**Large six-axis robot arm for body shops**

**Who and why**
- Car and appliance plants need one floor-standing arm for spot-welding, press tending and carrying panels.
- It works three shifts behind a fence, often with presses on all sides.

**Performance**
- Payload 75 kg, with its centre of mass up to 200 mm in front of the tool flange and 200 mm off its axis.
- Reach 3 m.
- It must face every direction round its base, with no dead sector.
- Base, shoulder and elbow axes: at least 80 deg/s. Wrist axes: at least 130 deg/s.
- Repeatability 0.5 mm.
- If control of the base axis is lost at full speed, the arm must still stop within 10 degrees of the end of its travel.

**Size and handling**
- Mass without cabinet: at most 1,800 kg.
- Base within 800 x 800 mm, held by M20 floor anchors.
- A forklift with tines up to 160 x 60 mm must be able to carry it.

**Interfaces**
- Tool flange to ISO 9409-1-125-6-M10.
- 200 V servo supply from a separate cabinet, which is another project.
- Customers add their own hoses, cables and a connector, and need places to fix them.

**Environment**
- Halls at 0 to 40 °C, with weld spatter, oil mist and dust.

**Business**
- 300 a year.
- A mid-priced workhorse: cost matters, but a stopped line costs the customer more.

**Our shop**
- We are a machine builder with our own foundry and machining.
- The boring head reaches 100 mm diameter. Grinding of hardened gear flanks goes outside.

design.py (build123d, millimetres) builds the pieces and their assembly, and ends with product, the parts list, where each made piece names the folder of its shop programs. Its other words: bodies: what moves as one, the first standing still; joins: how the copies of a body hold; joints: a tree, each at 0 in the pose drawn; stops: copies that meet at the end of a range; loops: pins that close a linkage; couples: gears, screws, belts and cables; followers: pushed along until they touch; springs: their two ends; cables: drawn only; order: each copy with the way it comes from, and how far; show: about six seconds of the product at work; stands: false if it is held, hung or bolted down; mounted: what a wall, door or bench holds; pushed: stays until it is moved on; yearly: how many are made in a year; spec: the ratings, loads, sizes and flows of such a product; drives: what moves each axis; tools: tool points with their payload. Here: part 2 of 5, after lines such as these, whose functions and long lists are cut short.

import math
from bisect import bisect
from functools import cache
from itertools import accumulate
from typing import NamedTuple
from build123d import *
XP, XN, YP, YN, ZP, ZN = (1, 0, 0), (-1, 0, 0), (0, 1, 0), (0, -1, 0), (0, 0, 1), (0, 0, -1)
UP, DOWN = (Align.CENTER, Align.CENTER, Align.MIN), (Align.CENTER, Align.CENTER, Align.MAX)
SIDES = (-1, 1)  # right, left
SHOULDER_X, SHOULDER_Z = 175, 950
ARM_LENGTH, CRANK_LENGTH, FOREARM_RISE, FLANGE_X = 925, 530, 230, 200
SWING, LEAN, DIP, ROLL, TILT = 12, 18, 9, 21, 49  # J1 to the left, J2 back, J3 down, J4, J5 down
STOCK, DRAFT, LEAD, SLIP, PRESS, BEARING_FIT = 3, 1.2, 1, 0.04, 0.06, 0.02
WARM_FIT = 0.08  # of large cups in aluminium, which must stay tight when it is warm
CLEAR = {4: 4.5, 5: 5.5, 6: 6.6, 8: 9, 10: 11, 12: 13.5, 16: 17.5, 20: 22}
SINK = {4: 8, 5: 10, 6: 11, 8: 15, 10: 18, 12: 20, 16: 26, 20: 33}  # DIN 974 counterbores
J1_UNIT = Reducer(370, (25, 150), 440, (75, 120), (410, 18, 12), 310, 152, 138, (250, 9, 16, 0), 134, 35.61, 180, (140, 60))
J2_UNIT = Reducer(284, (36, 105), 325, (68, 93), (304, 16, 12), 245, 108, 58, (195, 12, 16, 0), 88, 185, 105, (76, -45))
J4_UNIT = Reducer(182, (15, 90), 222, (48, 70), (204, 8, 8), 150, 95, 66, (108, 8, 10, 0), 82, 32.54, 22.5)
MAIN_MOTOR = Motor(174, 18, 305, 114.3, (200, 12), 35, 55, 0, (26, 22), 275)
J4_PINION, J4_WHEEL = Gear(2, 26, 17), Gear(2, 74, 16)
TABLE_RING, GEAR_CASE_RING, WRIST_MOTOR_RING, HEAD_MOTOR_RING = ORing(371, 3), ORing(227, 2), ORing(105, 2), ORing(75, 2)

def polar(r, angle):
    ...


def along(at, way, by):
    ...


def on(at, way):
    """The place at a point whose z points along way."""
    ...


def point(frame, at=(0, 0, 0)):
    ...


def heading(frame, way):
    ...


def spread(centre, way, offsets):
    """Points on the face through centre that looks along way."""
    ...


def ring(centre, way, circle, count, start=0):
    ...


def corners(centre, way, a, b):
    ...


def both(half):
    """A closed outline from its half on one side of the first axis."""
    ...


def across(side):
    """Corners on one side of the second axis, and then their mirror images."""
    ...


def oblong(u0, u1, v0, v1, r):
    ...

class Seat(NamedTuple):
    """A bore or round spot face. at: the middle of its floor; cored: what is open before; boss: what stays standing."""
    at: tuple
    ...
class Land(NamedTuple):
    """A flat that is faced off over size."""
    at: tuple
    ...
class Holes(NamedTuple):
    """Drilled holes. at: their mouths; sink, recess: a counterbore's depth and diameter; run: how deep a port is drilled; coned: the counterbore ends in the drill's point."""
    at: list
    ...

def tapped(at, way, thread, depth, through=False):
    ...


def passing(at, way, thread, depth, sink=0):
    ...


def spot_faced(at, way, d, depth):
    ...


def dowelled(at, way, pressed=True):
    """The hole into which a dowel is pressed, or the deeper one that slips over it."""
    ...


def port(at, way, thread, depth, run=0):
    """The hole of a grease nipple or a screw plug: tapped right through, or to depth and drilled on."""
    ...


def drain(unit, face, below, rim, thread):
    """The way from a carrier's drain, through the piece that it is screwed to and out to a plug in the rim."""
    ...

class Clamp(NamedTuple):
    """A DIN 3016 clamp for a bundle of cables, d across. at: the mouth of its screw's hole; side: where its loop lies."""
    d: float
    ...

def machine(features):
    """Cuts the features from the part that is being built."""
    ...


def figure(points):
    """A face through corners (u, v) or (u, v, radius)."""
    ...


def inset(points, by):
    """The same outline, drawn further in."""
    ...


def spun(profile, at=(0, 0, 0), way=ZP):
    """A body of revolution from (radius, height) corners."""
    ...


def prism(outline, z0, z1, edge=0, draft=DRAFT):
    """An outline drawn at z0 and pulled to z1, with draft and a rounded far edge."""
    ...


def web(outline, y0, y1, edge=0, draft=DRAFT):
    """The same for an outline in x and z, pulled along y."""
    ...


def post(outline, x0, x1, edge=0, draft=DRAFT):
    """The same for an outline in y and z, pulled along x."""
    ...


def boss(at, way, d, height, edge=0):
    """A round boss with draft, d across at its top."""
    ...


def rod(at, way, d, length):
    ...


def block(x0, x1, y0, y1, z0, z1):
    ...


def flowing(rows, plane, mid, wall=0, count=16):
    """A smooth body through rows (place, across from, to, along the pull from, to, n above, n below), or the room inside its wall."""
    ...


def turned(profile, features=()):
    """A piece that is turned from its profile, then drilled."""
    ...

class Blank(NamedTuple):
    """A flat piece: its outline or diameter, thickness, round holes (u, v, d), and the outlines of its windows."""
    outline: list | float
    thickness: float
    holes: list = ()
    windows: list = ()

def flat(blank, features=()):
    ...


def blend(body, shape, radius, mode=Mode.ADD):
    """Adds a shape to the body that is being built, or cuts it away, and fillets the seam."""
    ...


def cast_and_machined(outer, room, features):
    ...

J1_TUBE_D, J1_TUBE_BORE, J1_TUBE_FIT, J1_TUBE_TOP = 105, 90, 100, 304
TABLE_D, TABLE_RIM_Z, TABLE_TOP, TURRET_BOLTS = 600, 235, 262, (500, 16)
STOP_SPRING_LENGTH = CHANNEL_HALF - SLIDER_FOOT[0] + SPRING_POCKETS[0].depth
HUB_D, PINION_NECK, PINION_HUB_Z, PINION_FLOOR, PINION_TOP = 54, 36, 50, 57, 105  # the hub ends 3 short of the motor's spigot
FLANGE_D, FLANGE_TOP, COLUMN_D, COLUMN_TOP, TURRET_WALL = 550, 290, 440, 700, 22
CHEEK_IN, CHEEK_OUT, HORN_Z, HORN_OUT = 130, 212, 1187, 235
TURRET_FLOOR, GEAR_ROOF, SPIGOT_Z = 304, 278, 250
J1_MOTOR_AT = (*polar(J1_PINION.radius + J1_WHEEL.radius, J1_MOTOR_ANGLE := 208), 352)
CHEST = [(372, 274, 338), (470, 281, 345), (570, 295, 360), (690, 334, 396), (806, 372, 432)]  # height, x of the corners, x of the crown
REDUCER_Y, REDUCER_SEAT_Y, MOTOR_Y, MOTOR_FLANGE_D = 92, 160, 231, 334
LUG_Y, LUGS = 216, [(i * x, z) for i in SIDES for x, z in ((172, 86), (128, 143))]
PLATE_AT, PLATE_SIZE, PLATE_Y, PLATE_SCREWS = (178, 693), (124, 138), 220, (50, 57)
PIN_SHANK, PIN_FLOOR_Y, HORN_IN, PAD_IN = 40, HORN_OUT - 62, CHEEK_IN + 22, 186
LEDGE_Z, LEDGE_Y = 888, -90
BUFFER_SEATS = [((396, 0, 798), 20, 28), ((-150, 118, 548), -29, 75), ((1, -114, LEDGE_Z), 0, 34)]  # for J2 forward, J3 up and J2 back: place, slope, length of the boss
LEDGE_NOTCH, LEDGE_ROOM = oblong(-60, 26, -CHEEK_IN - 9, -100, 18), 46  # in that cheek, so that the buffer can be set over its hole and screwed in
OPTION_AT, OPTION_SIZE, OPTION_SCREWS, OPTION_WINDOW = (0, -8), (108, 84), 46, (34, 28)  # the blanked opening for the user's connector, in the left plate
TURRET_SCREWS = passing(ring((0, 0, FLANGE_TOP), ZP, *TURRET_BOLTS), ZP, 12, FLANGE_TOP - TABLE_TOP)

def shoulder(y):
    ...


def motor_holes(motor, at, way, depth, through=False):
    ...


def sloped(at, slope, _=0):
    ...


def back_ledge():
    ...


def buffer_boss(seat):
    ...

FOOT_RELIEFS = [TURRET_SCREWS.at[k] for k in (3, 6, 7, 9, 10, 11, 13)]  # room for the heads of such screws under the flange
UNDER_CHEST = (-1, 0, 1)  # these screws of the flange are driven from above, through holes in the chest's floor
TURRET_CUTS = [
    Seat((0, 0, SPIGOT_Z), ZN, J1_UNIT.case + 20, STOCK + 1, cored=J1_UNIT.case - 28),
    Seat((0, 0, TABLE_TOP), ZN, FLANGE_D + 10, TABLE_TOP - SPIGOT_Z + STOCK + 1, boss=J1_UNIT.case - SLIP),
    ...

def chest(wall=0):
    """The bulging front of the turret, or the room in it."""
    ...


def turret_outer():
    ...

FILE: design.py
@cache
def turret_room():
    """The hollow of column and chest, the gap between the cheeks, the cored seats and the gear room."""
    x, y, z = J1_MOTOR_AT
    inner = chest(TURRET_WALL)
    with BuildPart() as body:
        add(inner)
        add(block(-100, 500, -300, 300, 764, 900), mode=Mode.SUBTRACT)
        add(block(-100, 500, -300, 300, 300, 484), mode=Mode.SUBTRACT)
        add(spun([(0, TURRET_FLOOR), (COLUMN_D / 2 - TURRET_WALL, TURRET_FLOOR, 15), (COLUMN_D / 2 - TURRET_WALL, COLUMN_TOP - TURRET_WALL, 15), (0, COLUMN_TOP - TURRET_WALL)]))
        add(prism(oblong(60, 292, -140, 140, 50), 396, 500, draft=0))
        add(block(-300, x + 92, y - 130, 30, 280, z + 30), mode=Mode.SUBTRACT)
        add(web([(22, 578), (42, 640), (42, 770), (-300, 770), (-300, 377)], 30, 300, draft=0), mode=Mode.SUBTRACT)
        add(block(-100, 10, -300, -172, 470, 760), mode=Mode.SUBTRACT)
        add(web([(-60, 600), (200, 600), (306, 760), (306, 815), (420, 815), (420, 1300), (-60, 1300)], -CHEEK_IN, CHEEK_IN, draft=0))
        add(prism(LEDGE_NOTCH, LEDGE_Z - 2, LEDGE_Z + LEDGE_ROOM, 4, 0))
        add([back_ledge(), buffer_boss(BUFFER_SEATS[2])], mode=Mode.SUBTRACT)
        add([rod((*TURRET_SCREWS.at[k][:2], CHEST[0][0] - 10), ZP, 26, 45) for k in UNDER_CHEST])
        for s in SIDES:
            add(spun([(0, 0), (J2_UNIT.case / 2 - STOCK, 0), (J2_UNIT.case / 2 - STOCK, REDUCER_SEAT_Y + STOCK), (MOTOR_FLANGE_D / 2 + 1, REDUCER_SEAT_Y + STOCK), (MOTOR_FLANGE_D / 2 + 1, 270), (0, 270)], shoulder(0), (0, s, 0)))
            add(web(oblong(PLATE_AT[0] - 38, PLATE_AT[0] + 38, PLATE_AT[1] - 46, PLATE_AT[1] + 46, 14), s * 170, s * 260, draft=0))
        add(spun([(0, 200), (J1_UNIT.case / 2 - 13, 200), (J1_UNIT.case / 2 - 13, GEAR_ROOF), (J1_TUBE_D / 2 + 4, GEAR_ROOF), (J1_TUBE_D / 2 + 4, 320), (0, 320)]))
        add(spun([(0, 260), (30, 260), (30, z + 40), (0, z + 40)], (x, y, 0)))
        add([rod((u, v, TABLE_TOP + 7), ZN, 26, 40) for u, v, _ in FOOT_RELIEFS])
    return body.part


def make_turret():
    return cast_and_machined(turret_outer(), turret_room(), TURRET_CUTS)


FLANGE_BACK, FLANGE_RIM, FLANGE_BOSS, FLANGE_WEB, FLANGE_STEP = 185, 214, 256, 202, 198
MOTOR_FLANGE = [(30, FLANGE_WEB), (132, FLANGE_WEB), (132, FLANGE_STEP), (J2_UNIT.case / 2, FLANGE_STEP), (J2_UNIT.case / 2, FLANGE_BACK + LEAD), (J2_UNIT.case / 2 + LEAD, FLANGE_BACK), (MOTOR_FLANGE_D / 2, FLANGE_BACK), (MOTOR_FLANGE_D / 2, FLANGE_RIM - 2), (MOTOR_FLANGE_D / 2 - 2, FLANGE_RIM), (FLANGE_BOSS / 2 + 3, FLANGE_RIM), (FLANGE_BOSS / 2 - 3, MOTOR_Y), (MAIN_MOTOR.pilot / 2 + LEAD, MOTOR_Y), (MAIN_MOTOR.pilot / 2, MOTOR_Y - LEAD), (MAIN_MOTOR.pilot / 2, MOTOR_Y - 7), (HUB_D / 2 + 9, MOTOR_Y - 7), (HUB_D / 2 + 9, MOTOR_Y - 17), (30, MOTOR_Y - 17)]
FLANGE_SCREWS = passing(ring((0, 0, FLANGE_RIM), ZP, *J2_UNIT.case_bolts[:2]), ZP, 12, FLANGE_RIM - FLANGE_BACK, 13)
FLANGE_PORTS = port(ring((0, 0, MOTOR_Y), ZP, 216, 2), ZP, 8, MOTOR_Y - FLANGE_WEB)  # the inlet of the grease, and a vent for the first filling
MOTOR_FLANGE_CUTS = [FLANGE_SCREWS, FLANGE_PORTS, motor_holes(MAIN_MOTOR, (0, 0, MOTOR_Y), ZP, 20)]


def make_motor_flange():
    return turned(MOTOR_FLANGE, MOTOR_FLANGE_CUTS)


SIDE_PLATE = Blank(oblong(-PLATE_SIZE[0] / 2, PLATE_SIZE[0] / 2, -PLATE_SIZE[1] / 2, PLATE_SIZE[1] / 2, 8), 3, [(u, v, CLEAR[6]) for u, v, _ in corners((0, 0, 0), ZP, *PLATE_SCREWS)])


def make_side_plate():
    return flat(SIDE_PLATE)


OPTION_PLATE = SIDE_PLATE._replace(
    holes=[*SIDE_PLATE.holes, *((s * OPTION_SCREWS, OPTION_AT[1], CLEAR[4]) for s in SIDES)],
    windows=[oblong(-OPTION_WINDOW[0], OPTION_WINDOW[0], OPTION_AT[1] - OPTION_WINDOW[1], OPTION_AT[1] + OPTION_WINDOW[1], 4)],
)
OPTION_CORNER = [(OPTION_SIZE[0] / 2, 12 - OPTION_SIZE[1] / 2, 2), (OPTION_SIZE[0] / 2 - 12, -OPTION_SIZE[1] / 2, 2)]
OPTION_COVER = Blank(both(across(OPTION_CORNER)), 2, [(s * OPTION_SCREWS, 0, CLEAR[4]) for s in SIDES])


def make_option_plate():
    return flat(OPTION_PLATE)


def make_option_cover():
    return flat(OPTION_COVER)


# ================================================================ fork pockets
POCKET_SECTION, POCKET_SPAN, POCKET_Y, SHELF_Z, GUSSET_X = (200, 90, 6, 12), (-177, 365), 505, 110, 136
POCKET_BRACKET = Blank([(-190, 62, 6), (-120, 62, 4), (-64, 138, 90), (64, 138, 90), (120, 62, 4), (190, 62, 6), (190, 104, 10), (140, 166, 10), (-140, 166, 10), (-190, 104, 10)], 15, [(u, v, CLEAR[12]) for u, v in LUGS])
POCKET_SHELF = Blank([(-178, 0), (178, 0), (178, 360, 10), (-178, 360, 10)], 12)
POCKET_GUSSET = Blank([(0, 0), (190, 0), (190, -10), (14, -44), (0, -44)], 12)


def make_fork_pocket():
    w, h, wall, r = POCKET_SECTION
    with BuildPart() as pocket:
        with BuildSketch(Plane.YZ.offset(POCKET_SPAN[0])):
            RectangleRounded(w, h, r)
            RectangleRounded(w - 2 * wall, h - 2 * wall, r - wall, mode=Mode.SUBTRACT)
        extrude(amount=POCKET_SPAN[1] - POCKET_SPAN[0])
    return pocket.part


def make_pocket_bracket():
    return flat(POCKET_BRACKET)


def make_pocket_shelf():
    return flat(POCKET_SHELF)


def make_pocket_gusset():
    return flat(POCKET_GUSSET)


# ================================================================ lower arm
ARM_PLANE, ARM_PARTING, ARM_WALL = Plane((0, 0, 0), x_dir=ZP, z_dir=YP), -70, 14
ARM_ROWS = [  # along the arm, rear, front, right, left, fullness on the left and right
    (20, -105, 136, -122, -20, 6, 6),
    (110, -92, 165, -123, 50, 7, 6),
    (200, -74, 178, -124, 108, 8, 6),
    (300, -66, 186, -128, 126, 9, 6),
    (420, -60, 188, -142, 142, 9, 6),
    (600, -36, 178, -164, 164, 9, 6),
    (720, -26, 156, -173, 173, 9, 6),
    (830, -56, 122, -176, 176, 9, 6),
    (925, -80, 84, -176, 176, 9, 6),
]
HUB_R, HUB_OUT, HUB_IN, ARM_WEB_Y, PRONG_IN, PRONG_OUT, PRONG_R = 146, 125, 28, -50, 124, 178, 88  # the link passes between the two hubs
STOP_BLOCK = [(150, 190), (200, 196, 6), (226, 206, 6), (226, 262, 6), (170, 300)]
BACK_BLOCK = [(-76, 100), (-91, 120, 8), (-112, 175, 8), (-60, 192)]  # meets its buffer at 69 degrees
CRANK_PAD = Pos(-38, 22, 314) * Rot(0, -119, 0)  # for the buffer that the crank meets with J3 at 66 degrees
CRANK_BUFFER = CRANK_PAD * Rot(-DRAFT, 0, 0) * Pos(0, 48, 0)
BUFFER, STRETCH_STOP, STRIKER = (44, 20, 10, 16), -71, (-500, -92, -66)  # diameter, height, thread, stud; at this angle of J3 a pad under the elbow's tail meets a buffer behind the arm
STRETCH_PAD = Pos(0, 0, ARM_LENGTH) * Rot(0, STRETCH_STOP, 0) * Pos(STRIKER[0], ARM_PARTING, STRIKER[2] - BUFFER[1])
STRETCH_BUFFER = STRETCH_PAD * Rot(DRAFT, 0, 0) * Pos(0, STRIKER[1] - ARM_PARTING, 0)
J2_OUTPUT = on((0, -REDUCER_Y, 0), YN)
J2_DRAIN = drain(J2_UNIT, J2_OUTPUT, 12, HUB_R, 10)
ELBOW_PIN_D, ELBOW_CAP_D, ELBOW_CAP_BOLTS = 70, 144, (112, 6)
# A nose on the arm carries a stub that runs in a roller bearing in the crank's hub, 221 from the J2 reducer's bearing. So the arm stands on both cheeks, and neither
# reducer is tilted beyond its 7 kN m. The reducers locate arm and crank along the axis, and the J3 reducer's screws are tightened last.
HUB_BEARING, HUB_TRACK, HUB_BEARING_Y, HUB_SEAL = (90, 140, 24), 103, 37, (100, 140, 12)  # NU 1018, the track of its inner ring, and the seal before it
ARM_NOSE_D, ARM_NOSE_CORE, ARM_NOSE_Y, ARM_NOSE_WALL, STUB_PILOT, STUB_BOLTS = 140, 100, 20, 26, (40, 8), (68, 6)
ARM_SCREWS = passing(J2_UNIT.screws(J2_OUTPUT, -REDUCER_Y - ARM_WEB_Y), YP, 16, REDUCER_Y + ARM_WEB_Y)
ARM_TOOLING = [Holes([(70, s * PRONG_OUT, 846)], (0, s, 0), 8.5, 70, through=True) for s in SIDES]  # for the screws that hold it on the mill
HUB_PAD, HUB_PAD_R = Rot(0, 25, 0), HUB_R + 4  # for a cable clamp
PAD_FACE = HUB_PAD * Pos(-HUB_PAD_R, ARM_PARTING, 0) * Rot(0, 0, -DRAFT)
HUB_CLAMP = Clamp(26, 8, point(PAD_FACE, (0, 25, 0)), heading(PAD_FACE, XN), heading(PAD_FACE, YN))
ARM_BUFFER_HOLES = [tapped([point(CRANK_BUFFER)], heading(CRANK_BUFFER, ZP), 10, 25, True), tapped([point(STRETCH_BUFFER)], heading(STRETCH_BUFFER, ZP), 10, 20)]
ARM_CUTS = [
    Seat((0, -REDUCER_Y, 0), YN, J2_UNIT.carrier, HUB_OUT - REDUCER_Y, cored=ARM_NOSE_CORE, lead=LEAD),
    spot_faced([along(at, YP, STOCK) for at in ARM_SCREWS.at], YP, SINK[16], STOCK),
    Seat((0, ARM_NOSE_Y, 0), YP, ARM_NOSE_D + 10, STOCK + 1, cored=STUB_PILOT[0] - 8),
    Seat((0, ARM_NOSE_Y - ARM_NOSE_WALL - 1, 0), YP, STUB_PILOT[0], ARM_NOSE_WALL + 1, cored=STUB_PILOT[0] - 8, lead=LEAD),
    tapped(ring((0, ARM_NOSE_Y, 0), YP, *STUB_BOLTS), YP, 10, ARM_NOSE_WALL, True),
    ARM_SCREWS,
    dowelled(J2_UNIT.dowel(J2_OUTPUT), YN),
    *J2_DRAIN,
    *(cut for s in SIDES for cut in (
        Seat((0, s * PRONG_OUT, ARM_LENGTH), (0, s, 0), ELBOW_CAP_D + 12, STOCK + 1, cored=ELBOW_PIN_D - 8),
        Seat((0, s * (PRONG_IN - 1), ARM_LENGTH), (0, s, 0), ELBOW_PIN_D, PRONG_OUT - PRONG_IN + 1, cored=ELBOW_PIN_D - 8, lead=LEAD),
        tapped(ring((0, s * PRONG_OUT, ARM_LENGTH), (0, s, 0), *ELBOW_CAP_BOLTS), (0, s, 0), 10, 22),
    )),
]


def crank_clearance(more=0):
    """What the crank's hub and neck sweep on the left of the arm."""
    with BuildPart() as body:
        add(boss((0, 200, 0), YN, 2 * (HUB_R + 6 + more), 200 + HUB_IN + more))
        add(web([(70 + more, 40), (66 + more, 140 + more), (-90 + more, 430 + more), (-200, 430 + more), (-200, 40)], 200, 22 - more))
    return body.part


def fork_gap(more=0):
    """The notch between the prongs: round in front, and running out down the back, where the elbow's tail comes to lie."""
    half = PRONG_IN + more
    with BuildPart() as body:
        add(post([(-half, 772 - more, 56), (half, 772 - more, 56), (half, 1060), (-half, 1060)], 0, 260, draft=0))
        add(web(inset([(60, 1060), (60, 800), (24, 768, 60), (-8, 718, 60), (-14, 585, 100), (-58, 466), (-160, 466), (-160, 1060)], -more), -half, half, draft=0))
    return body.part


@cache
def arm_outer():
    with BuildPart() as body:
        add(flowing(ARM_ROWS, ARM_PLANE, ARM_PARTING))
        blend(body, crank_clearance(), 8, Mode.SUBTRACT)
        blend(body, spun([(0, -HUB_OUT), (HUB_R - 1.5, -HUB_OUT, 4), (HUB_R, ARM_PARTING), (HUB_R - 1.5, -HUB_IN + 0.5, 4), (0, -HUB_IN + 0.5)], way=YP), 4)
        blend(body, spun([(0, -PRONG_OUT - STOCK), (ELBOW_CAP_D / 2 + 2, -PRONG_OUT - STOCK), (PRONG_R - 3, -PRONG_OUT + 4, 6), (PRONG_R, ARM_PARTING), (PRONG_R - 5, PRONG_OUT - 4, 6), (ELBOW_CAP_D / 2 + 2, PRONG_OUT + STOCK), (0, PRONG_OUT + STOCK)], (0, 0, ARM_LENGTH), YP), 14)
        add(web(STOP_BLOCK, ARM_PARTING, 20, 10, 6))
        add([web(BACK_BLOCK, ARM_PARTING, y, 4) for y in (-122, -60)])
        add(CRANK_PAD * web(oblong(-25, 25, -14, 0, 2), 0, 74))
        add([STRETCH_PAD * web(oblong(-25, 25, -36, 0, 2), 0, y, 2) for y in (-48, 6)])
        add(spun([(0, ARM_WEB_Y + STOCK), (116.5, ARM_WEB_Y + STOCK, 3), (118, 0), (0, 0)], way=YP), mode=Mode.SUBTRACT)
        blend(body, boss((0, ARM_WEB_Y, 0), YP, ARM_NOSE_D, ARM_NOSE_Y + STOCK - ARM_WEB_Y), 8)
        add(HUB_PAD * web(oblong(-HUB_PAD_R, 20 - HUB_PAD_R, -14, 14, 3), ARM_PARTING, -30))
    return body.part


@cache
def arm_room():
    """The hollow with its two cable windows, the fork's gap, and the cored seats."""
    with BuildPart() as body:
        add(flowing(ARM_ROWS[1:-1], ARM_PLANE, ARM_PARTING, ARM_WALL, 12))
        add(crank_clearance(ARM_WALL), mode=Mode.SUBTRACT)
        add(rod((0, -200, 0), YP, 2 * HUB_R + 10, 400), mode=Mode.SUBTRACT)
        add(fork_gap(ARM_WALL), mode=Mode.SUBTRACT)
        add(block(-200, 300, -200, 200, 775, 900), mode=Mode.SUBTRACT)
        add(fork_gap())
        add(prism(oblong(10, 110, -80, 80, 25), 690, 830, draft=0))
        add(post(oblong(-92, -28, 195, 335, 25), 20, -130, draft=0))
        add(spun([(0, -170), (J2_UNIT.carrier / 2 - STOCK, -170), (J2_UNIT.carrier / 2 - STOCK, -REDUCER_Y - STOCK), (ARM_NOSE_CORE / 2, -REDUCER_Y - STOCK), (ARM_NOSE_CORE / 2, ARM_NOSE_Y - ARM_NOSE_WALL, 8), (0, ARM_NOSE_Y - ARM_NOSE_WALL)], way=YP))
        add(rod((0, -40, 0), YP, STUB_PILOT[0] - 8, 100))
        add(rod((0, -220, ARM_LENGTH), YP, ELBOW_PIN_D - 8, 440))
    return body.part


def make_lower_arm():
    return cast_and_machined(arm_outer(), arm_room(), [*ARM_CUTS, *ARM_TOOLING, HUB_CLAMP.hole, *ARM_BUFFER_HOLES])


CRANK_WEB_Y, CRANK_NOSE_Y, CRANK_NOSE_D, CRANK_BORE = 44, 24, 168, 122
STUB_JOURNAL, STUB_SPIGOT, STUB_GROOVE, STUB_TOP = HUB_BEARING[0] + 2 * BEARING_FIT, STUB_PILOT[0] - SLIP, (87.6, 2.7), 70  # the groove is for a snap ring SW 90
STUB_CLIP_Y = HUB_BEARING_Y + HUB_BEARING[2]
STUB = [
    (0, ARM_NOSE_Y - STUB_PILOT[1]), (STUB_PILOT[0] / 2 - LEAD, ARM_NOSE_Y - STUB_PILOT[1]), (STUB_SPIGOT / 2, ARM_NOSE_Y - STUB_PILOT[1] + LEAD), (STUB_SPIGOT / 2, ARM_NOSE_Y), (HUB_SEAL[0] / 2 - LEAD, ARM_NOSE_Y), (HUB_SEAL[0] / 2, ARM_NOSE_Y + 2),
    (HUB_SEAL[0] / 2, HUB_BEARING_Y), (STUB_JOURNAL / 2, HUB_BEARING_Y), (STUB_JOURNAL / 2, STUB_CLIP_Y), (STUB_GROOVE[0] / 2, STUB_CLIP_Y), (STUB_GROOVE[0] / 2, STUB_CLIP_Y + STUB_GROOVE[1]),
    (STUB_JOURNAL / 2, STUB_CLIP_Y + STUB_GROOVE[1]), (STUB_JOURNAL / 2, STUB_TOP - LEAD), (HUB_BEARING[0] / 2 - LEAD, STUB_TOP), (0, STUB_TOP),
]
STUB_SCREWS = passing(ring((0, 0, STUB_TOP), ZP, *STUB_BOLTS), ZP, 10, STUB_TOP - ARM_NOSE_Y)
STUB_CUTS = [STUB_SCREWS, tapped([(0, 0, STUB_TOP)], ZP, 12, 20)]  # the tapped hole takes a handle


def make_crank_stub():
    return turned(STUB, STUB_CUTS)


# ================================================================ crank, counterweights and link
CRANK_PARTING, FORK_IN, FORK_OUT = 100, 44, 120
CRANK_NECK = [(-20, 128), (-190, 84, 200), (-400, 66, 300), (-560, 66), (-560, -172), (-260, -168, 400), (-20, -140)]
CRANK_POCKET = [(-172, 58, 14), (-432, 42, 14), (-432, -72, 14), (-510, -72, 14), (-548, -148, 14), (-240, -142, 14), (-140, -112, 14)]
CRANK_BLOCK = [(-470, -14, 14), (-470, 68, 14), (-596, 72, 20), (-622, 156, 16), (-716, 156, 24), (-752, 60, 120), (-750, -112, 60), (-690, -176, 40), (-572, -176, 20)]
LINK_SLOT = [(-440, -62, 20), (-600, -62, 30), (-790, 40), (-790, 220), (-440, 220)]
CRANK_WINDOWS = [[(-664, -78, 12), (-592, -88, 12), (-592, -150, 12), (-682, -150, 12)], [(-646, -38, 12), (-722, -38, 12), (-722, 52, 12), (-646, 52, 12)]]
WEIGHT_BOLTS, WEIGHT_DOWELS = [(-566, -112), (-708, -84), (-670, 100)], [(-632, -62), (-640, 128)]
J3_OUTPUT = on((0, REDUCER_Y, 0), YP) * Rot(0, 0, 90)
J3_DRAIN = drain(J2_UNIT, J3_OUTPUT, 22, HUB_R, 10)
LINK_PIN_D, LINK_CAP_D, LINK_CAP_BOLTS, LINK_BEARING = 48, 100, (78, 4, 45), (40, 68, 19)  # 32008
LINK_AT = (-CRANK_LENGTH, 0, 0)


def link_fork_cuts(s):
    way, mouth = (0, s, 0), along(LINK_AT, YP, s * FORK_OUT)
    bore = Seat(along(LINK_AT, YP, s * (FORK_IN - 1)), way, LINK_PIN_D, FORK_OUT - FORK_IN + 1, cored=LINK_PIN_D - 8, lead=LEAD)
    return [bore, tapped(ring(mouth, way, *LINK_CAP_BOLTS), way, 8, 20)] if s < 0 else [bore]


CRANK_CUTS = [
    Seat((0, REDUCER_Y, 0), YP, J2_UNIT.carrier, HUB_OUT - REDUCER_Y, cored=CRANK_BORE - 2 * STOCK, lead=LEAD),
    Seat((0, STUB_CLIP_Y - 1, 0), YP, CRANK_BORE, REDUCER_Y - STUB_CLIP_Y + 1, cored=CRANK_BORE - 2 * STOCK),
    Seat((0, CRANK_NOSE_Y, 0), YN, CRANK_NOSE_D + 8, STOCK + 1, cored=HUB_BEARING[1] - 2 * STOCK),
    Seat((0, STUB_CLIP_Y, 0), YN, HUB_BEARING[1] - BEARING_FIT, STUB_CLIP_Y - CRANK_NOSE_Y, cored=CRANK_BORE - 2 * STOCK, lead=LEAD),
    tapped(J2_UNIT.screws(J3_OUTPUT), YP, 16, REDUCER_Y - CRANK_WEB_Y, True),
    dowelled(J2_UNIT.dowel(J3_OUTPUT), YP),
    *J3_DRAIN,
    *(cut for s in SIDES for cut in (
        Land((-610, s * FORK_OUT, -10), (0, s, 0), (300, 350)),
        *link_fork_cuts(s),
        tapped(spread((0, s * FORK_OUT, 0), YP, WEIGHT_BOLTS[:2]), (0, s, 0), 20, 42),
        dowelled(spread((0, s * FORK_OUT, 0), YP, WEIGHT_DOWELS), (0, s, 0)),
        tapped(spread((0, s * FORK_OUT, 0), YP, WEIGHT_BOLTS[2:]), (0, s, 0), 20, FORK_OUT - FORK_IN, True),
    )),
]


@cache
def crank_outer():
    with BuildPart() as body:
        add(web(CRANK_NECK, CRANK_PARTING, FORK_OUT - 2, 8))
        add(web(CRANK_NECK, CRANK_PARTING, 30, 6))
        blend(body, web(CRANK_POCKET, 29, CRANK_PARTING - 6, 8), 5, Mode.SUBTRACT)
        add(rod((0, 0, 0), YP, 260, HUB_OUT), mode=Mode.SUBTRACT)
        add(spun([(0, CRANK_NOSE_Y - STOCK), (CRANK_NOSE_D / 2, CRANK_NOSE_Y - STOCK), (CRANK_NOSE_D / 2 + 1, CRANK_WEB_Y, 3), (118, CRANK_WEB_Y, 5), (121, HUB_IN, 4), (HUB_R - 2, HUB_IN, 8), (HUB_R, CRANK_PARTING), (HUB_R - 1, HUB_OUT, 4), (0, HUB_OUT)], way=YP))
        add(web(CRANK_BLOCK, CRANK_PARTING, FORK_OUT + STOCK))
        add(web(CRANK_BLOCK, CRANK_PARTING, -FORK_OUT - STOCK, draft=1))
    return body.part


@cache
def crank_room():
    seat, bore, pilot = (d / 2 - STOCK for d in (HUB_BEARING[1], CRANK_BORE, J2_UNIT.carrier))
    with BuildPart() as body:
        add(web(LINK_SLOT, -FORK_IN, FORK_IN, draft=0))
        for window in CRANK_WINDOWS:
            add(web(window, -160, 160, draft=0))
        add(rod(along(LINK_AT, YN, 160), YP, LINK_PIN_D - 8, 320))
        add(spun([(0, -20), (seat, -20), (seat, STUB_CLIP_Y - STOCK), (bore, STUB_CLIP_Y - STOCK), (bore, REDUCER_Y + STOCK), (pilot, REDUCER_Y + STOCK), (pilot, 170), (0, 170)], way=YP))
    return body.part


def make_crank():
    return cast_and_machined(crank_outer(), crank_room(), CRANK_CUTS)


WEIGHT_OUT, WEIGHT_SEAT, WEIGHT_FLOOR = 300, 170, 235
WEIGHT_ROWS = [(FORK_OUT - STOCK, 152, -746, -174), (180, 140, -738, -172), (WEIGHT_OUT, 58, -702, -166)]  # y, top, rear, bottom
WEIGHT_FRONT = {-1: (-502, -572), 1: (-456, -462)}  # the right one is cut back to pass the J1 motor
WEIGHT_POCKETS = [[(-594, -94, 12), (-664, -86, 12), (-680, -146, 12), (-594, -146, 12)], [(-706, -42, 12), (-646, -42, 12), (-646, 72, 12), (-688, 72, 12), (-706, 14, 12)], oblong(-534, -486, -146, -94, 12)]
WEIGHT_TOOLING = [(-640, -120), (-672, 10)]  # for the screws that hold it on the mill


def weight_cuts(s):
    return [
        Land((-600, s * FORK_OUT, -10), (0, -s, 0), (310, 350)),
        dowelled(spread((0, s * FORK_OUT, 0), YP, WEIGHT_DOWELS), (0, -s, 0), False),
        passing(spread((0, s * WEIGHT_OUT, 0), YP, WEIGHT_BOLTS), (0, s, 0), 20, WEIGHT_OUT - FORK_OUT, WEIGHT_OUT - WEIGHT_SEAT),
        Holes(spread((0, s * WEIGHT_OUT, 0), YP, WEIGHT_TOOLING), (0, s, 0), 8.5, WEIGHT_OUT - WEIGHT_FLOOR, through=True),
    ]


@cache
def weight_outer(s):
    step, toe = WEIGHT_FRONT[s]
    faces = []
    for k, (y, top, rear, bottom) in enumerate(WEIGHT_ROWS):
        lean = 3 * k
        outline = [(step - lean, -64 - lean, 14), (-612 - lean, -64 - lean, 24), (-616 - lean, top, 14), (rear + 32, top, 20), (rear, top - 90, 60), (rear, bottom + 62, 50), (rear + 58, bottom, 36), (toe - lean, bottom, 16)]
        faces.append(Pos(0, s * y, 0) * (Plane.XZ * figure(outline)))
    with BuildPart() as body:
        loft(faces, ruled=True)
        fillet(body.faces().sort_by(Axis((0, 0, 0), (0, s, 0)))[-1].edges(), 10)
    return body.part


def weight_room(s):
    return Part() + [web(pocket, s * (FORK_OUT - 60), s * WEIGHT_FLOOR, 6, 0) for pocket in WEIGHT_POCKETS[:3 if s > 0 else 2]]


def make_right_weight():
    return cast_and_machined(weight_outer(-1), weight_room(-1), weight_cuts(-1))


def make_left_weight():
    return cast_and_machined(weight_outer(1), weight_room(1), weight_cuts(1))


LINK_EYE, LINK_HALF, LINK_DEPTH, LINK_WIDTH, LINK_WEB = 98, 40, 60, 24, 7
LINK_CORE, LINK_SHOULDER, LINK_INNER = 55, 61, LINK_HALF - LINK_BEARING[2]  # the shoulders are bored to clear the cages
LINK_TOOLING = Holes([(0, LINK_WEB, z) for z in (100, ARM_LENGTH - 100)], YP, 8.5, 2 * LINK_WEB, through=True)  # for the screws that hold it on the mill
LINK_CUTS = [cut for s in SIDES for z in (0, ARM_LENGTH) for cut in (
    Seat((0, s * LINK_HALF, z), (0, s, 0), LINK_EYE + 10, STOCK + 1, cored=LINK_CORE),
    Seat((0, s * LINK_INNER, z), (0, s, 0), LINK_BEARING[1] - BEARING_FIT, LINK_BEARING[2], cored=LINK_CORE, lead=LEAD),
    Seat((0, -s * 0.5, z), (0, s, 0), LINK_SHOULDER, LINK_INNER + 0.5, cored=LINK_CORE),
)]
LINK_PORTS = [port([along(at, way, LINK_EYE / 2 + 1)], way, 8, 9, 22) for at, way in (sloped((0, 0, 0), -60), sloped((0, 0, ARM_LENGTH), -120))]  # grease between the bearings


@cache
def link_outer():
    half = LINK_DEPTH / 2
    with BuildPart() as body:
        for s in SIDES:
            add(web([(-half, 20), (half, 20), (half, ARM_LENGTH - 20), (-half, ARM_LENGTH - 20)], 0, s * LINK_WIDTH, 5))
            add(web(oblong(13 - half, half - 13, 70, ARM_LENGTH - 70, 16), s * (LINK_WIDTH + 1), s * LINK_WEB, 5, 6), mode=Mode.SUBTRACT)
            for z in (0, ARM_LENGTH):
                add(boss((0, 0, z), (0, s, 0), LINK_EYE, LINK_HALF + STOCK))
                add(boss((0, s * (LINK_HALF + STOCK + 1), z), (0, -s, 0), LINK_CORE, LINK_HALF + STOCK + 1), mode=Mode.SUBTRACT)
    return body.part


def make_link():
    return cast_and_machined(link_outer(), None, [LINK_TOOLING, *LINK_CUTS, *LINK_PORTS])


def trunnion(journal, width, shank, length, cap, thick, beyond=()):
    """A pin with a flange, measured from the flange's seat; it enters toward -z."""
    tip, shank = -length - width, shank / 2 - SLIP / 2
    return [(0, tip), (journal / 2 - 1, tip), (journal / 2 + 0.01, tip + 2), (journal / 2 + 0.01, -length), (shank - 1, -length), (shank, 2 - length), (shank, 0), (cap / 2, 0), (cap / 2, thick - 2), (cap / 2 - 2, thick), *(beyond or [(0, thick)])]


# A pin passes through each end of the link from the right. A screw draws a sleeve onto it from the left, down to a shim that sets the bearings' preload.
LINK_CAP, LINK_TIP_Y, LINK_SHIM, SLEEVE_FLOAT, SLEEVE_SINK = 12, 95, (28, 40, 1), 0.5, 13  # DIN 988 shim
LINK_PIN = trunnion(LINK_BEARING[0], LINK_HALF + LINK_TIP_Y, LINK_PIN_D, FORK_OUT - LINK_HALF, LINK_CAP_D, LINK_CAP)

LINK_PIN_HOLE = tapped([(0, 0, -FORK_OUT - LINK_TIP_Y)], ZN, 12, 22)
SLEEVE_R, SLEEVE_BORE, SLEEVE_END, SLEEVE_FLOOR = (LINK_PIN_D - SLIP) / 2, (LINK_BEARING[0] + BEARING_FIT + SLIP) / 2, LINK_HALF - FORK_OUT, LINK_TIP_Y + LINK_SHIM[2] - FORK_OUT
LINK_SLEEVE = [
    (SLEEVE_BORE + 0.5, SLEEVE_END), (SLEEVE_R - 0.5, SLEEVE_END), (SLEEVE_R, SLEEVE_END + 0.5), (SLEEVE_R, SLEEVE_FLOAT), (LINK_CAP_D / 2, SLEEVE_FLOAT), (LINK_CAP_D / 2, LINK_CAP - 2), (LINK_CAP_D / 2 - 2, LINK_CAP),
    (SINK[12] / 2, LINK_CAP), (SINK[12] / 2, LINK_CAP - SLEEVE_SINK), (CLEAR[12] / 2, LINK_CAP - SLEEVE_SINK), (CLEAR[12] / 2, SLEEVE_FLOOR), (SLEEVE_BORE, SLEEVE_FLOOR), (SLEEVE_BORE, SLEEVE_END + 0.5),
]
LINK_PIN_SCREWS = passing(ring((0, 0, LINK_CAP), ZP, *LINK_CAP_BOLTS), ZP, 8, LINK_CAP, 6)


def make_link_pin():
    return turned(LINK_PIN, [LINK_PIN_SCREWS, LINK_PIN_HOLE])


def make_link_sleeve():
    return turned(LINK_SLEEVE)


BALANCER_Y, EYE_BEARING = 280, (30, 47, 22, 18)  # GE30: bore, outside, widths
ELBOW_BEARING, ELBOW_HALF, ELBOW_CAP = (60, 95, 23), 120, 13  # 32012
ELBOW_SHOULDER, END_CAP_Y, END_CAP_WIDTH = 85, 76, 10  # the bore behind each bearing clears its cage, and a cap in it keeps the grease
ELBOW_SHIM = Blank(ELBOW_CAP_D, 0.5, [(0, 0, ELBOW_PIN_D + 1), *((u, v, CLEAR[10]) for u, v, _ in ring((0, 0, 0), ZP, *ELBOW_CAP_BOLTS))])  # its thickness is picked to set the bearings' preload
ELBOW_SEAT_Y = PRONG_OUT + ELBOW_SHIM.thickness


def eye_stud(seat):
    """The stud that carries a balancer's eye, on a flange seated at y = seat."""
    start, end, r = BALANCER_Y - EYE_BEARING[2] / 2 - seat, BALANCER_Y + EYE_BEARING[2] / 2 - 0.5 - seat, EYE_BEARING[0] / 2 - 0.01
    return [(18, start - 8), (18, start), (r, start), (r, end - 1), (r - 1, end), (0, end)]


def stud_hole(seat):
    return tapped([(0, 0, eye_stud(seat)[-1][1])], ZP, 10, 22)


ELBOW_PIN = trunnion(ELBOW_BEARING[0], ELBOW_BEARING[2], ELBOW_PIN_D, ELBOW_SEAT_Y - ELBOW_HALF, ELBOW_CAP_D, ELBOW_CAP, [(30, ELBOW_CAP), (26, ELBOW_CAP + 6), *eye_stud(ELBOW_SEAT_Y)])
ELBOW_PIN_SCREWS = passing(ring((0, 0, ELBOW_CAP), ZP, *ELBOW_CAP_BOLTS), ZP, 10, ELBOW_CAP, 8)
HORN_PIN_END = PIN_FLOOR_Y + 4 - HORN_OUT
HORN_PIN_HOLES = [stud_hole(HORN_OUT), tapped([(0, 0, HORN_PIN_END)], ZN, 10, 20)]
HORN_PIN = [(0, HORN_PIN_END), (PIN_SHANK / 2 - 1, HORN_PIN_END), (PIN_SHANK / 2 + PRESS / 2, HORN_PIN_END + 3), (PIN_SHANK / 2 + PRESS / 2, 0), (39, 0), (39, 18), (36, 21), (18, 21), *eye_stud(HORN_OUT)[1:]]


def make_elbow_pin():
    return turned(ELBOW_PIN, [ELBOW_PIN_SCREWS, stud_hole(ELBOW_SEAT_Y)])


def make_elbow_shim():
    return flat(ELBOW_SHIM)


def make_horn_pin():
    return turned(HORN_PIN, HORN_PIN_HOLES)


# ================================================================ balancers, measured from the upper pin toward -z
CAN_D, CAN_WALL, CAN_TOP, CAN_LENGTH, CAN_THREAD = 170, 6, -72, 498, (161, 2)
CAN_BOTTOM, END_RIM, END_SPIGOT, LID_SPIGOT, CAN_THREAD_DEPTH = CAN_TOP - CAN_LENGTH, 16, 6, 18, 20
ROD_BAR, ROD_D, ROD_LENGTH, ROD_THREAD, ROD_EYE_TOP, ROD_EYE_DEPTH = 25, 24, 566, (56, 56), 78, 34
PISTON_THICK, GUIDE_THICK, BUSH_D, BUSH_BORE = 16, 8, 34, 25.2
SPRING_HUBS, HUB_STEP, HUB_HEIGHT = (60.5, 45), 5, 11  # the radii of the stepped spigots that centre both springs
GUIDE_BAND = (153, 157.8, 9.7)  # on the spring plate
BUSH_GROOVE_Z = CAN_BOTTOM - 7  # it leads the grease from a nipple on the can's inner side to the rod
SPRINGS = {"outer": (14, 150, 5, 266, 0), "inner": (10, 112, 6.5, 256, HUB_STEP), "stop": (1.6, 17, 22, 165, 0)}  # wire, outside, active coils, free length, the step that it sits on; the inner one is wound left-handed
CAN_BORE, SPRING_SEAT_Z = CAN_D - 2 * CAN_WALL, CAN_BOTTOM + END_SPIGOT


def spring_hub(z, way):
    steps = zip(SPRING_HUBS, (0, HUB_STEP), (HUB_STEP, HUB_HEIGHT))
    return [corner for r, low, high in steps for corner in ((r, z + way * low), (r, z + way * (high - LEAD)), (r - LEAD, z + way * high))][::way]


CAN = [(CAN_BORE / 2, CAN_BOTTOM), (CAN_D / 2, CAN_BOTTOM), (CAN_D / 2, CAN_TOP), (CAN_THREAD[0] / 2, CAN_TOP), (CAN_THREAD[0] / 2, CAN_TOP - CAN_THREAD_DEPTH), (CAN_BORE / 2, CAN_TOP - CAN_THREAD_DEPTH)]
CAN_LID = [(0, CAN_TOP + END_RIM - 2), (CAN_D / 2 - 3, CAN_TOP + END_RIM - 2), (CAN_D / 2, CAN_TOP + END_RIM - 5), (CAN_D / 2, CAN_TOP), (CAN_BORE / 2, CAN_TOP), (CAN_BORE / 2, CAN_TOP - 4), (CAN_THREAD[0] / 2, CAN_TOP - 4), (CAN_THREAD[0] / 2, CAN_TOP - LID_SPIGOT + 1.5), (CAN_BORE / 2, CAN_TOP - LID_SPIGOT), (66, CAN_TOP - LID_SPIGOT), (66, CAN_TOP - 2), (0, CAN_TOP - 2)]
CAN_END = [(BUSH_D / 2, CAN_BOTTOM - END_RIM), (CAN_D / 2 - 2, CAN_BOTTOM - END_RIM), (CAN_D / 2, CAN_BOTTOM - END_RIM + 2), (CAN_D / 2, CAN_BOTTOM), (CAN_BORE / 2 - 0.2, CAN_BOTTOM), (CAN_BORE / 2 - 0.2, CAN_BOTTOM + END_SPIGOT - 1), (CAN_BORE / 2 - 1.2, SPRING_SEAT_Z), *spring_hub(SPRING_SEAT_Z, 1), (BUSH_D / 2, SPRING_SEAT_Z + HUB_HEIGHT)]
CAN_END_PORT = port([(0, CAN_D / 2, BUSH_GROOVE_Z)], YP, 8, 9, (CAN_D - BUSH_D) / 2 + 1)
BUSH_R, BUSH_FOOT = (BUSH_D + PRESS) / 2, CAN_BOTTOM - END_RIM
ROD_BUSH = [
    (BUSH_BORE / 2, BUSH_FOOT - 4), (27, BUSH_FOOT - 4), (27, BUSH_FOOT), (BUSH_R, BUSH_FOOT), (BUSH_R, BUSH_GROOVE_Z - 3), (BUSH_D / 2 - 1, BUSH_GROOVE_Z - 3), (BUSH_D / 2 - 1, BUSH_GROOVE_Z + 3), (BUSH_R, BUSH_GROOVE_Z + 3),
    (BUSH_R, CAN_BOTTOM + 24), (BUSH_D / 2 - 1, CAN_BOTTOM + 27), (BUSH_BORE / 2, CAN_BOTTOM + 27),
]
BUSH_HOLE = Holes([(0, BUSH_D / 2, BUSH_GROOVE_Z)], YP, 3, 6, through=True)
CAN_EYE = Blank([(-52, CAN_TOP + END_RIM - 2), (52, CAN_TOP + END_RIM - 2), (32, 38, 34), (-32, 38, 34)], 25)
ROD_EYE = Blank([(-22, -36), (22, -36), (35, -18), (35, 30), (26, ROD_EYE_TOP), (-26, ROD_EYE_TOP), (-35, 30), (-35, -18)], 40)
PISTON_R, BAND_GROOVE = CAN_BORE / 2 - 1, (3, PISTON_THICK - 3)
PISTON = [
    (ROD_D / 2, -HUB_HEIGHT), *spring_hub(0, -1), (PISTON_R - 1, 0), (PISTON_R, 1), (PISTON_R, BAND_GROOVE[0]), (GUIDE_BAND[0] / 2, BAND_GROOVE[0]), (GUIDE_BAND[0] / 2, BAND_GROOVE[1]), (PISTON_R, BAND_GROOVE[1]),
    (PISTON_R, PISTON_THICK - 1), (PISTON_R - 1, PISTON_THICK), (ROD_D / 2, PISTON_THICK),
]
GUIDE = [(ROD_BAR / 2 + 0.2, -30), (19, -30), (22, -HUB_HEIGHT), *spring_hub(0, -1), (CAN_BORE / 2 - 1, 0), (CAN_BORE / 2 - 1, GUIDE_THICK), *spring_hub(GUIDE_THICK, 1), (22, GUIDE_THICK + HUB_HEIGHT), (19, GUIDE_THICK + 30), (ROD_BAR / 2 + 0.2, GUIDE_THICK + 30)]


def eye_cuts(blank):
    """A seat for the spherical bearing, in the middle of the plate."""
    floor = (blank.thickness - EYE_BEARING[3]) / 2
    return [Seat((0, 0, floor), ZP, EYE_BEARING[1] - BEARING_FIT, blank.thickness - floor, lead=0.5), Seat((0, 0, -0.5), ZP, EYE_BEARING[1] - 5, floor + 0.5)]


ROD_EYE_HOLE = tapped([(0, ROD_EYE_TOP, ROD_EYE.thickness / 2)], YP, ROD_D, ROD_EYE_DEPTH + 5)


def make_balancer_can():
    return turned(CAN)


def make_can_lid():
    return turned(CAN_LID)


def make_can_end():
    return turned(CAN_END, [CAN_END_PORT])


def make_rod_bush():
    return turned(ROD_BUSH, [BUSH_HOLE])


def make_can_eye():
    return flat(CAN_EYE, eye_cuts(CAN_EYE))


def make_rod_eye():
    return flat(ROD_EYE, [*eye_cuts(ROD_EYE), ROD_EYE_HOLE])


def make_balancer_rod():
    with BuildPart() as piece:
        Cylinder(ROD_D / 2, ROD_LENGTH, align=UP)
        add(rod((0, 0, ROD_THREAD[0]), ZP, ROD_BAR, ROD_LENGTH - sum(ROD_THREAD)))
    return piece.part


def make_spring_plate():
    return turned(PISTON)


def make_spring_guide():
    return turned(GUIDE)


PIN_GAP = Vector(polar(ARM_LENGTH, 90 + LEAN)) - Vector(0, HORN_Z - SHOULDER_Z)  # from the lower pin to the upper, in x and z
ROD_START = ROD_EYE_TOP - ROD_EYE_DEPTH - PIN_GAP.length
PISTON_Z = ROD_START + ROD_LENGTH - 24 - PISTON_THICK
SPRING_LENGTH = (PISTON_Z - SPRING_SEAT_Z - GUIDE_THICK) / 2


def fitted_length(size):
    return STOP_SPRING_LENGTH if size == "stop" else SPRING_LENGTH - 2 * SPRINGS[size][-1]


def coil_spring(size):
    wire, outside, *_ = SPRINGS[size]
    with BuildPart() as spring:
        Cylinder(outside / 2, fitted_length(size), align=UP)
        Cylinder(outside / 2 - wire, fitted_length(size), align=UP, mode=Mode.SUBTRACT)
    return spring.part


def make_outer_spring():
    return coil_spring("outer")


def make_inner_spring():
    return coil_spring("inner")


def washer(bore, d, thick):
    return [(bore / 2, 0), (d / 2, 0), (d / 2, thick - 0.5), (d / 2 - 0.5, thick), (bore / 2, thick)]


PIN_WASHER, GEAR_WASHER = washer(11, 36, 5), washer(6.6, 30, 3)


def make_pin_washer():
    return turned(PIN_WASHER)


def make_gear_washer():
    return turned(GEAR_WASHER)


# ================================================================ elbow housing, measured from the elbow axis
BARREL_D, BARREL_REAR, BARREL_FRONT, ELBOW_SIDE, TAIL_IN = 276, -116, 108, 118, 96
ELBOW_BODY = [(96, 150), (100, 76, 12), (150, 74, 16), (152, 26, 24), (92, -28, 60), (48, -86, 66), (-58, -86, 80), (-122, -56, 60), (-225, -48, 100), (-330, -72, 100), (-608, -56, 54), (-608, 56, 54), (-400, 54, 120), (-218, 128, 60), (-104, 130, 16), (-94, 150)]
ELBOW_HOLLOW = [(84, 60, 10), (130, 58, 10), (130, 30, 10), (60, -40, 20), (-100, -42, 20), (-100, 110, 10), (84, 110, 10)]
BARREL_PADS, PAD_SPREAD, PAD_OUT = (-36, 86), 63, 147
# The forearm runs in two tapered roller bearings, back to back, and the J4 reducer passes only torque. A shim under the carrier's rim sets their preload.
J4_OUTPUT_X, J4_BORE, NOSE_PILOT, ROOT_X = -30, 226, 6, 111
FOREARM_BEARING, NOSE_BEARING, BEARING_SHOULDERS = (170, 230, 38), (130, 180, 32), (214, 168)  # 32934 and 32926, and the bores behind their cups
FOREARM_SHIM, FOREARM_SEAL, SEAL_RING_WIDTH = (130, 160, 0.5), (200, 230, 15), 20
FOREARM_BEARING_X, NOSE_BEARING_X = ROOT_X - SEAL_RING_WIDTH, J4_OUTPUT_X + NOSE_PILOT + FOREARM_SHIM[2]  # their large ends
FRONT_SEAT_X, REAR_SEAT_X, J4_PILOT_X, BARREL_GAP = FOREARM_BEARING_X - FOREARM_BEARING[2], NOSE_BEARING_X + NOSE_BEARING[2], -44, (22, 42)
GEAR_CASE_BOLTS = [(i * y, z) for i in SIDES for y, z in (polar(124, a) for a in (-24, 24, 68))]
J4_MOTOR_AT = (-228, 0, FOREARM_RISE - J4_PINION.radius - J4_WHEEL.radius)
TAIL_SCREWS = [(-436, -28), (-436, 22)]
TAIL_BARS, BAR_SPREAD, BAR_OUT = [(-235, -1, 42), (-235, 1, 42), (-336, 1, 30)], 26, ELBOW_SIDE + 4  # for the user's cable clamps: x, side, z
TYPE_PAD_AT, TYPE_PAD_SIZE = (25, -143, FOREARM_RISE), (38, 50)  # on the right of the barrel, for a rating plate


def barrel(x):
    return x, 0, FOREARM_RISE


J4_SEAT_X = J4_OUTPUT_X - J4_UNIT.flange_span[0]
J4_OUTLET = port([(32, BARREL_D / 2 - 4, FOREARM_RISE)], YP, 8, 10, 32)  # for the old grease, between the bearings
BARREL_TOOLING = Holes(ring(barrel(J4_SEAT_X), XN, J4_UNIT.case_bolts[0], 4, 22.5), XN, 8.5, BARREL_GAP[0] - J4_SEAT_X, "plain", True, 9, 16, coned=True)  # for the screws that hold it on the mill
ELBOW_PORTS = port([(0, s * 91.5, -84.2) for s in SIDES], ZN, 8, 9, 44)  # grease behind the elbow's bearings
ELBOW_EYELETS = [*TAIL_SCREWS, (-170, -16), (116, 45)]  # for the tail bracket, a cable clamp, and the screws that hold it on the mill
ELBOW_CLAMP = Clamp(26, 8, (ELBOW_EYELETS[2][0], TAIL_IN, ELBOW_EYELETS[2][1]), YN, ZP)
ELBOW_CUTS = [
    Seat(barrel(BARREL_REAR), XN, BARREL_D + 2, STOCK + 1, cored=J4_BORE - 2 * STOCK),
    Seat(barrel(BARREL_REAR + GEAR_CASE_RING.gap), XN, J4_BORE + 2 * GEAR_CASE_RING.groove, GEAR_CASE_RING.gap, cored=J4_BORE - 2 * STOCK),
    Seat(barrel(J4_SEAT_X), XN, J4_BORE, J4_SEAT_X - BARREL_REAR - GEAR_CASE_RING.gap, cored=J4_UNIT.case - 2 * STOCK, lead=0.5),
    Seat(barrel(J4_PILOT_X), XN, J4_UNIT.case, J4_PILOT_X - J4_SEAT_X, cored=NOSE_BEARING[1] - 2 * STOCK, lead=LEAD),
    Seat(barrel(REAR_SEAT_X), XN, NOSE_BEARING[1] - WARM_FIT, REAR_SEAT_X - J4_PILOT_X, cored=BEARING_SHOULDERS[1] - 2 * STOCK, lead=0.5),
    Seat(barrel(BARREL_GAP[0] + 1), XN, BEARING_SHOULDERS[1], BARREL_GAP[0] + 1 - REAR_SEAT_X, cored=BEARING_SHOULDERS[1] - 2 * STOCK),
    tapped(ring(barrel(J4_SEAT_X), XN, *J4_UNIT.case_bolts[:2]), XN, 8, 20),
    tapped(spread(barrel(BARREL_REAR), XN, GEAR_CASE_BOLTS), XN, 8, 20),
    Seat(barrel(BARREL_FRONT), XP, BARREL_D + 20, STOCK + 1, cored=FOREARM_BEARING[1] - 2 * STOCK),
    Seat(barrel(FRONT_SEAT_X), XP, FOREARM_BEARING[1] - WARM_FIT, BARREL_FRONT - FRONT_SEAT_X, cored=BEARING_SHOULDERS[0] - 2 * STOCK, lead=LEAD),
    Seat(barrel(BARREL_GAP[1]), XP, BEARING_SHOULDERS[0], FRONT_SEAT_X - BARREL_GAP[1], cored=BEARING_SHOULDERS[0] - 2 * STOCK),
    *(cut for s in SIDES for cut in (
        Seat((0, s * ELBOW_HALF, 0), (0, s, 0), 140, STOCK + 1, cored=ELBOW_SHOULDER - 2 * STOCK),
        Seat((0, s * (ELBOW_HALF - ELBOW_BEARING[2]), 0), (0, s, 0), ELBOW_BEARING[1] - WARM_FIT, ELBOW_BEARING[2], cored=ELBOW_SHOULDER - 2 * STOCK, lead=LEAD),
        Seat((0, s * END_CAP_Y, 0), (0, s, 0), ELBOW_SHOULDER, ELBOW_HALF - ELBOW_BEARING[2] - END_CAP_Y, cored=ELBOW_SHOULDER - 2 * STOCK, lead=0.5),
        Seat(along(LINK_AT, YP, s * FORK_OUT), (0, s, 0), LINK_CAP_D + 12, STOCK + 1, cored=LINK_PIN_D - 8),
        *link_fork_cuts(s),
        tapped([(x, s * PAD_OUT, FOREARM_RISE + j * PAD_SPREAD) for x in BARREL_PADS for j in SIDES], (0, s, 0), 10, 16),
        tapped(spread((0, s * ELBOW_SIDE, 0), YP, ELBOW_EYELETS), (0, s, 0), 8, ELBOW_SIDE - TAIL_IN, True),
    )),
    tapped([(x, j * PAD_SPREAD, FOREARM_RISE + PAD_OUT) for x in BARREL_PADS for j in SIDES], ZP, 10, 16),
    *(tapped([(x, s * BAR_OUT, z + j * BAR_SPREAD) for j in SIDES], (0, s, 0), 6, 12) for x, s, z in TAIL_BARS),
    tapped(corners(TYPE_PAD_AT, YN, *(half - 7 for half in TYPE_PAD_SIZE)), YN, 5, 8),
    J4_OUTLET,
    ELBOW_PORTS,
    BARREL_TOOLING,
]


def striker():
    """The pad under the right cheek of the tail that meets the arm's buffer."""
    x, y, z = STRIKER
    return web(oblong(x - 24, x + 24, z, z + 30, 3), y + 22, y - 22, 2)


@cache
def elbow_outer():
    r, rear, front = BARREL_D / 2, BARREL_REAR - STOCK, BARREL_FRONT + STOCK
    (u, v, w), (a, b) = TYPE_PAD_AT, TYPE_PAD_SIZE
    with BuildPart() as body:
        add(spun([(0, rear), (r - 2, rear), (r - 1, rear + 22, 4), (r - 4, rear + 34, 10), (r - 4, 44, 10), (r + 4, 62, 6), (r + 4, front), (0, front)], barrel(0), XP))
        for s in SIDES:
            add(web(ELBOW_BODY, 0, s * ELBOW_SIDE, 7))
            add(web(oblong(-200, 62, 82, 122, 6), s * (ELBOW_SIDE - 10), s * (ELBOW_SIDE + 3)))
            add(boss((0, s * 100, 0), (0, s, 0), 132, ELBOW_HALF + STOCK - 100))
            blend(body, boss(along(LINK_AT, YP, s * 100), (0, s, 0), LINK_CAP_D + 2, FORK_OUT + STOCK - 100), 4)
            for x in BARREL_PADS:
                blend(body, web(oblong(x - 9, x + 9, FOREARM_RISE - PAD_SPREAD, FOREARM_RISE + PAD_SPREAD, 4), s * 110, s * (PAD_OUT - 2), 2), 4)
                blend(body, boss((x, s * PAD_SPREAD, FOREARM_RISE + 110), ZP, 25, PAD_OUT - 110, 2), 8)
                for j in SIDES:
                    add(boss((x, s * 110, FOREARM_RISE + j * PAD_SPREAD), (0, s, 0), 25, PAD_OUT - 110, 2))
        add([web(oblong(x - 9, x + 9, z - BAR_SPREAD - 9, z + BAR_SPREAD + 9, 8), s * (ELBOW_SIDE - 10), s * BAR_OUT, 1.5) for x, s, z in TAIL_BARS])
        add(web(oblong(u - a, u + a, w - b, w + b, 5), -118, v, 2))
        add(striker())
    return body.part


@cache
def elbow_room():
    """The barrel's core, the hollow round the elbow axis with its cable windows, and the gap of the tail."""
    bore, rear, front, wide, narrow = (d / 2 - STOCK for d in (J4_BORE, NOSE_BEARING[1], FOREARM_BEARING[1], *BEARING_SHOULDERS))
    with BuildPart() as body:
        add(web(ELBOW_HOLLOW, -102, 102, draft=0))
        add(rod(barrel(-200), XP, 262, 400), mode=Mode.SUBTRACT)
        add(web([(BARREL_REAR + 2, -34, 10), (-300, -34, 10), (-300, -110), (-660, -110), (-660, 170), (BARREL_REAR + 2, 170)], -TAIL_IN, TAIL_IN, draft=0))
        add(rod(barrel(BARREL_REAR - STOCK), XP, BARREL_D + 1, 2 * STOCK), mode=Mode.SUBTRACT)
        for s in SIDES:
            add(rod((0, s * 74, 0), (0, s, 0), 128, 60), mode=Mode.SUBTRACT)
            add(spun([(0, FORK_IN), (46, FORK_IN, 4), (51, TAIL_IN + 2), (0, TAIL_IN + 2)], LINK_AT, (0, s, 0)), mode=Mode.SUBTRACT)
        add(striker(), mode=Mode.SUBTRACT)
        add(post(oblong(-66, 66, -120, 24, 26), 40, 180, draft=0))
        add(prism(oblong(-50, 100, -66, 66, 26), -30, -120, draft=0))
        add(post(oblong(-60, 80, -22, 44, 16), -80, -130, draft=0))
        add(rod((0, -170, 0), YP, ELBOW_SHOULDER - 2 * STOCK, 340))
        add(rod(along(LINK_AT, YN, 170), YP, LINK_PIN_D - 8, 340))
        add(spun([
            (0, -230), (bore, -230), (bore, J4_SEAT_X - STOCK), (rear, J4_SEAT_X - STOCK), (rear, REAR_SEAT_X - STOCK), (narrow, REAR_SEAT_X - STOCK), (narrow, BARREL_GAP[0]),
            (wide, BARREL_GAP[0], 4), (wide, FRONT_SEAT_X + STOCK), (front, FRONT_SEAT_X + STOCK), (front, 200), (0, 200),
        ], barrel(0), XP))
        add([rod((BARREL_GAP[0] - 2, y, z), XP, 17, 50) for _, y, z in BARREL_TOOLING.at])  # notches through which the front cup is driven out
    return body.part


def make_elbow_housing():
    return cast_and_machined(elbow_outer(), elbow_room(), ELBOW_CUTS)


TAIL_SHEET, TAIL_SPAN, TAIL_STEP, TAIL_HEIGHT = 4, (-418, -472, -606), 34, (-60, 52)


def make_tail_bracket():
    """A joggled plate that stands off the right of the tail, for the user's cable clamp."""
    (a, b, c), t, y0, y1 = TAIL_SPAN, TAIL_SHEET, -ELBOW_SIDE, -ELBOW_SIDE - TAIL_STEP
    with BuildPart() as bracket:
        extrude(Plane.XY.offset(TAIL_HEIGHT[0]) * figure([(a, y0), (b, y0, 2 * t), (b, y1 + t, t), (c, y1 + t), (c, y1), (b + t, y1, 2 * t), (b + t, y0 - t, t), (a, y0 - t)]), TAIL_HEIGHT[1] - TAIL_HEIGHT[0])
        machine([passing(spread((0, y0 - t, 0), YN, TAIL_SCREWS), YN, 8, t)])
    return bracket.part


GEAR_CASE_FLANGE, GEAR_CASE_BACK = 14, -219
GEAR_CASE_WALL_X, J4_TUBE_FIT, J4_TUBE_D, J4_TUBE_BORE, J4_TUBE_LENGTH, J4_TUBE_HEAD = -206, 48, 45, 38, 215, 4
J4_INLET = port(spread(barrel(GEAR_CASE_BACK), XN, [(-58, 22)]), XN, 8, GEAR_CASE_WALL_X - GEAR_CASE_BACK)  # for the grease
GEAR_CASE_PORTS = [port([(-168, s * 80, 150)], (0, s, 0), 8, 10, 46) for s in SIDES]  # plugged vents for the first filling
GEAR_CASE_SCREWS = passing(spread(barrel(BARREL_REAR - GEAR_CASE_FLANGE), XN, GEAR_CASE_BOLTS), XN, 8, GEAR_CASE_FLANGE)
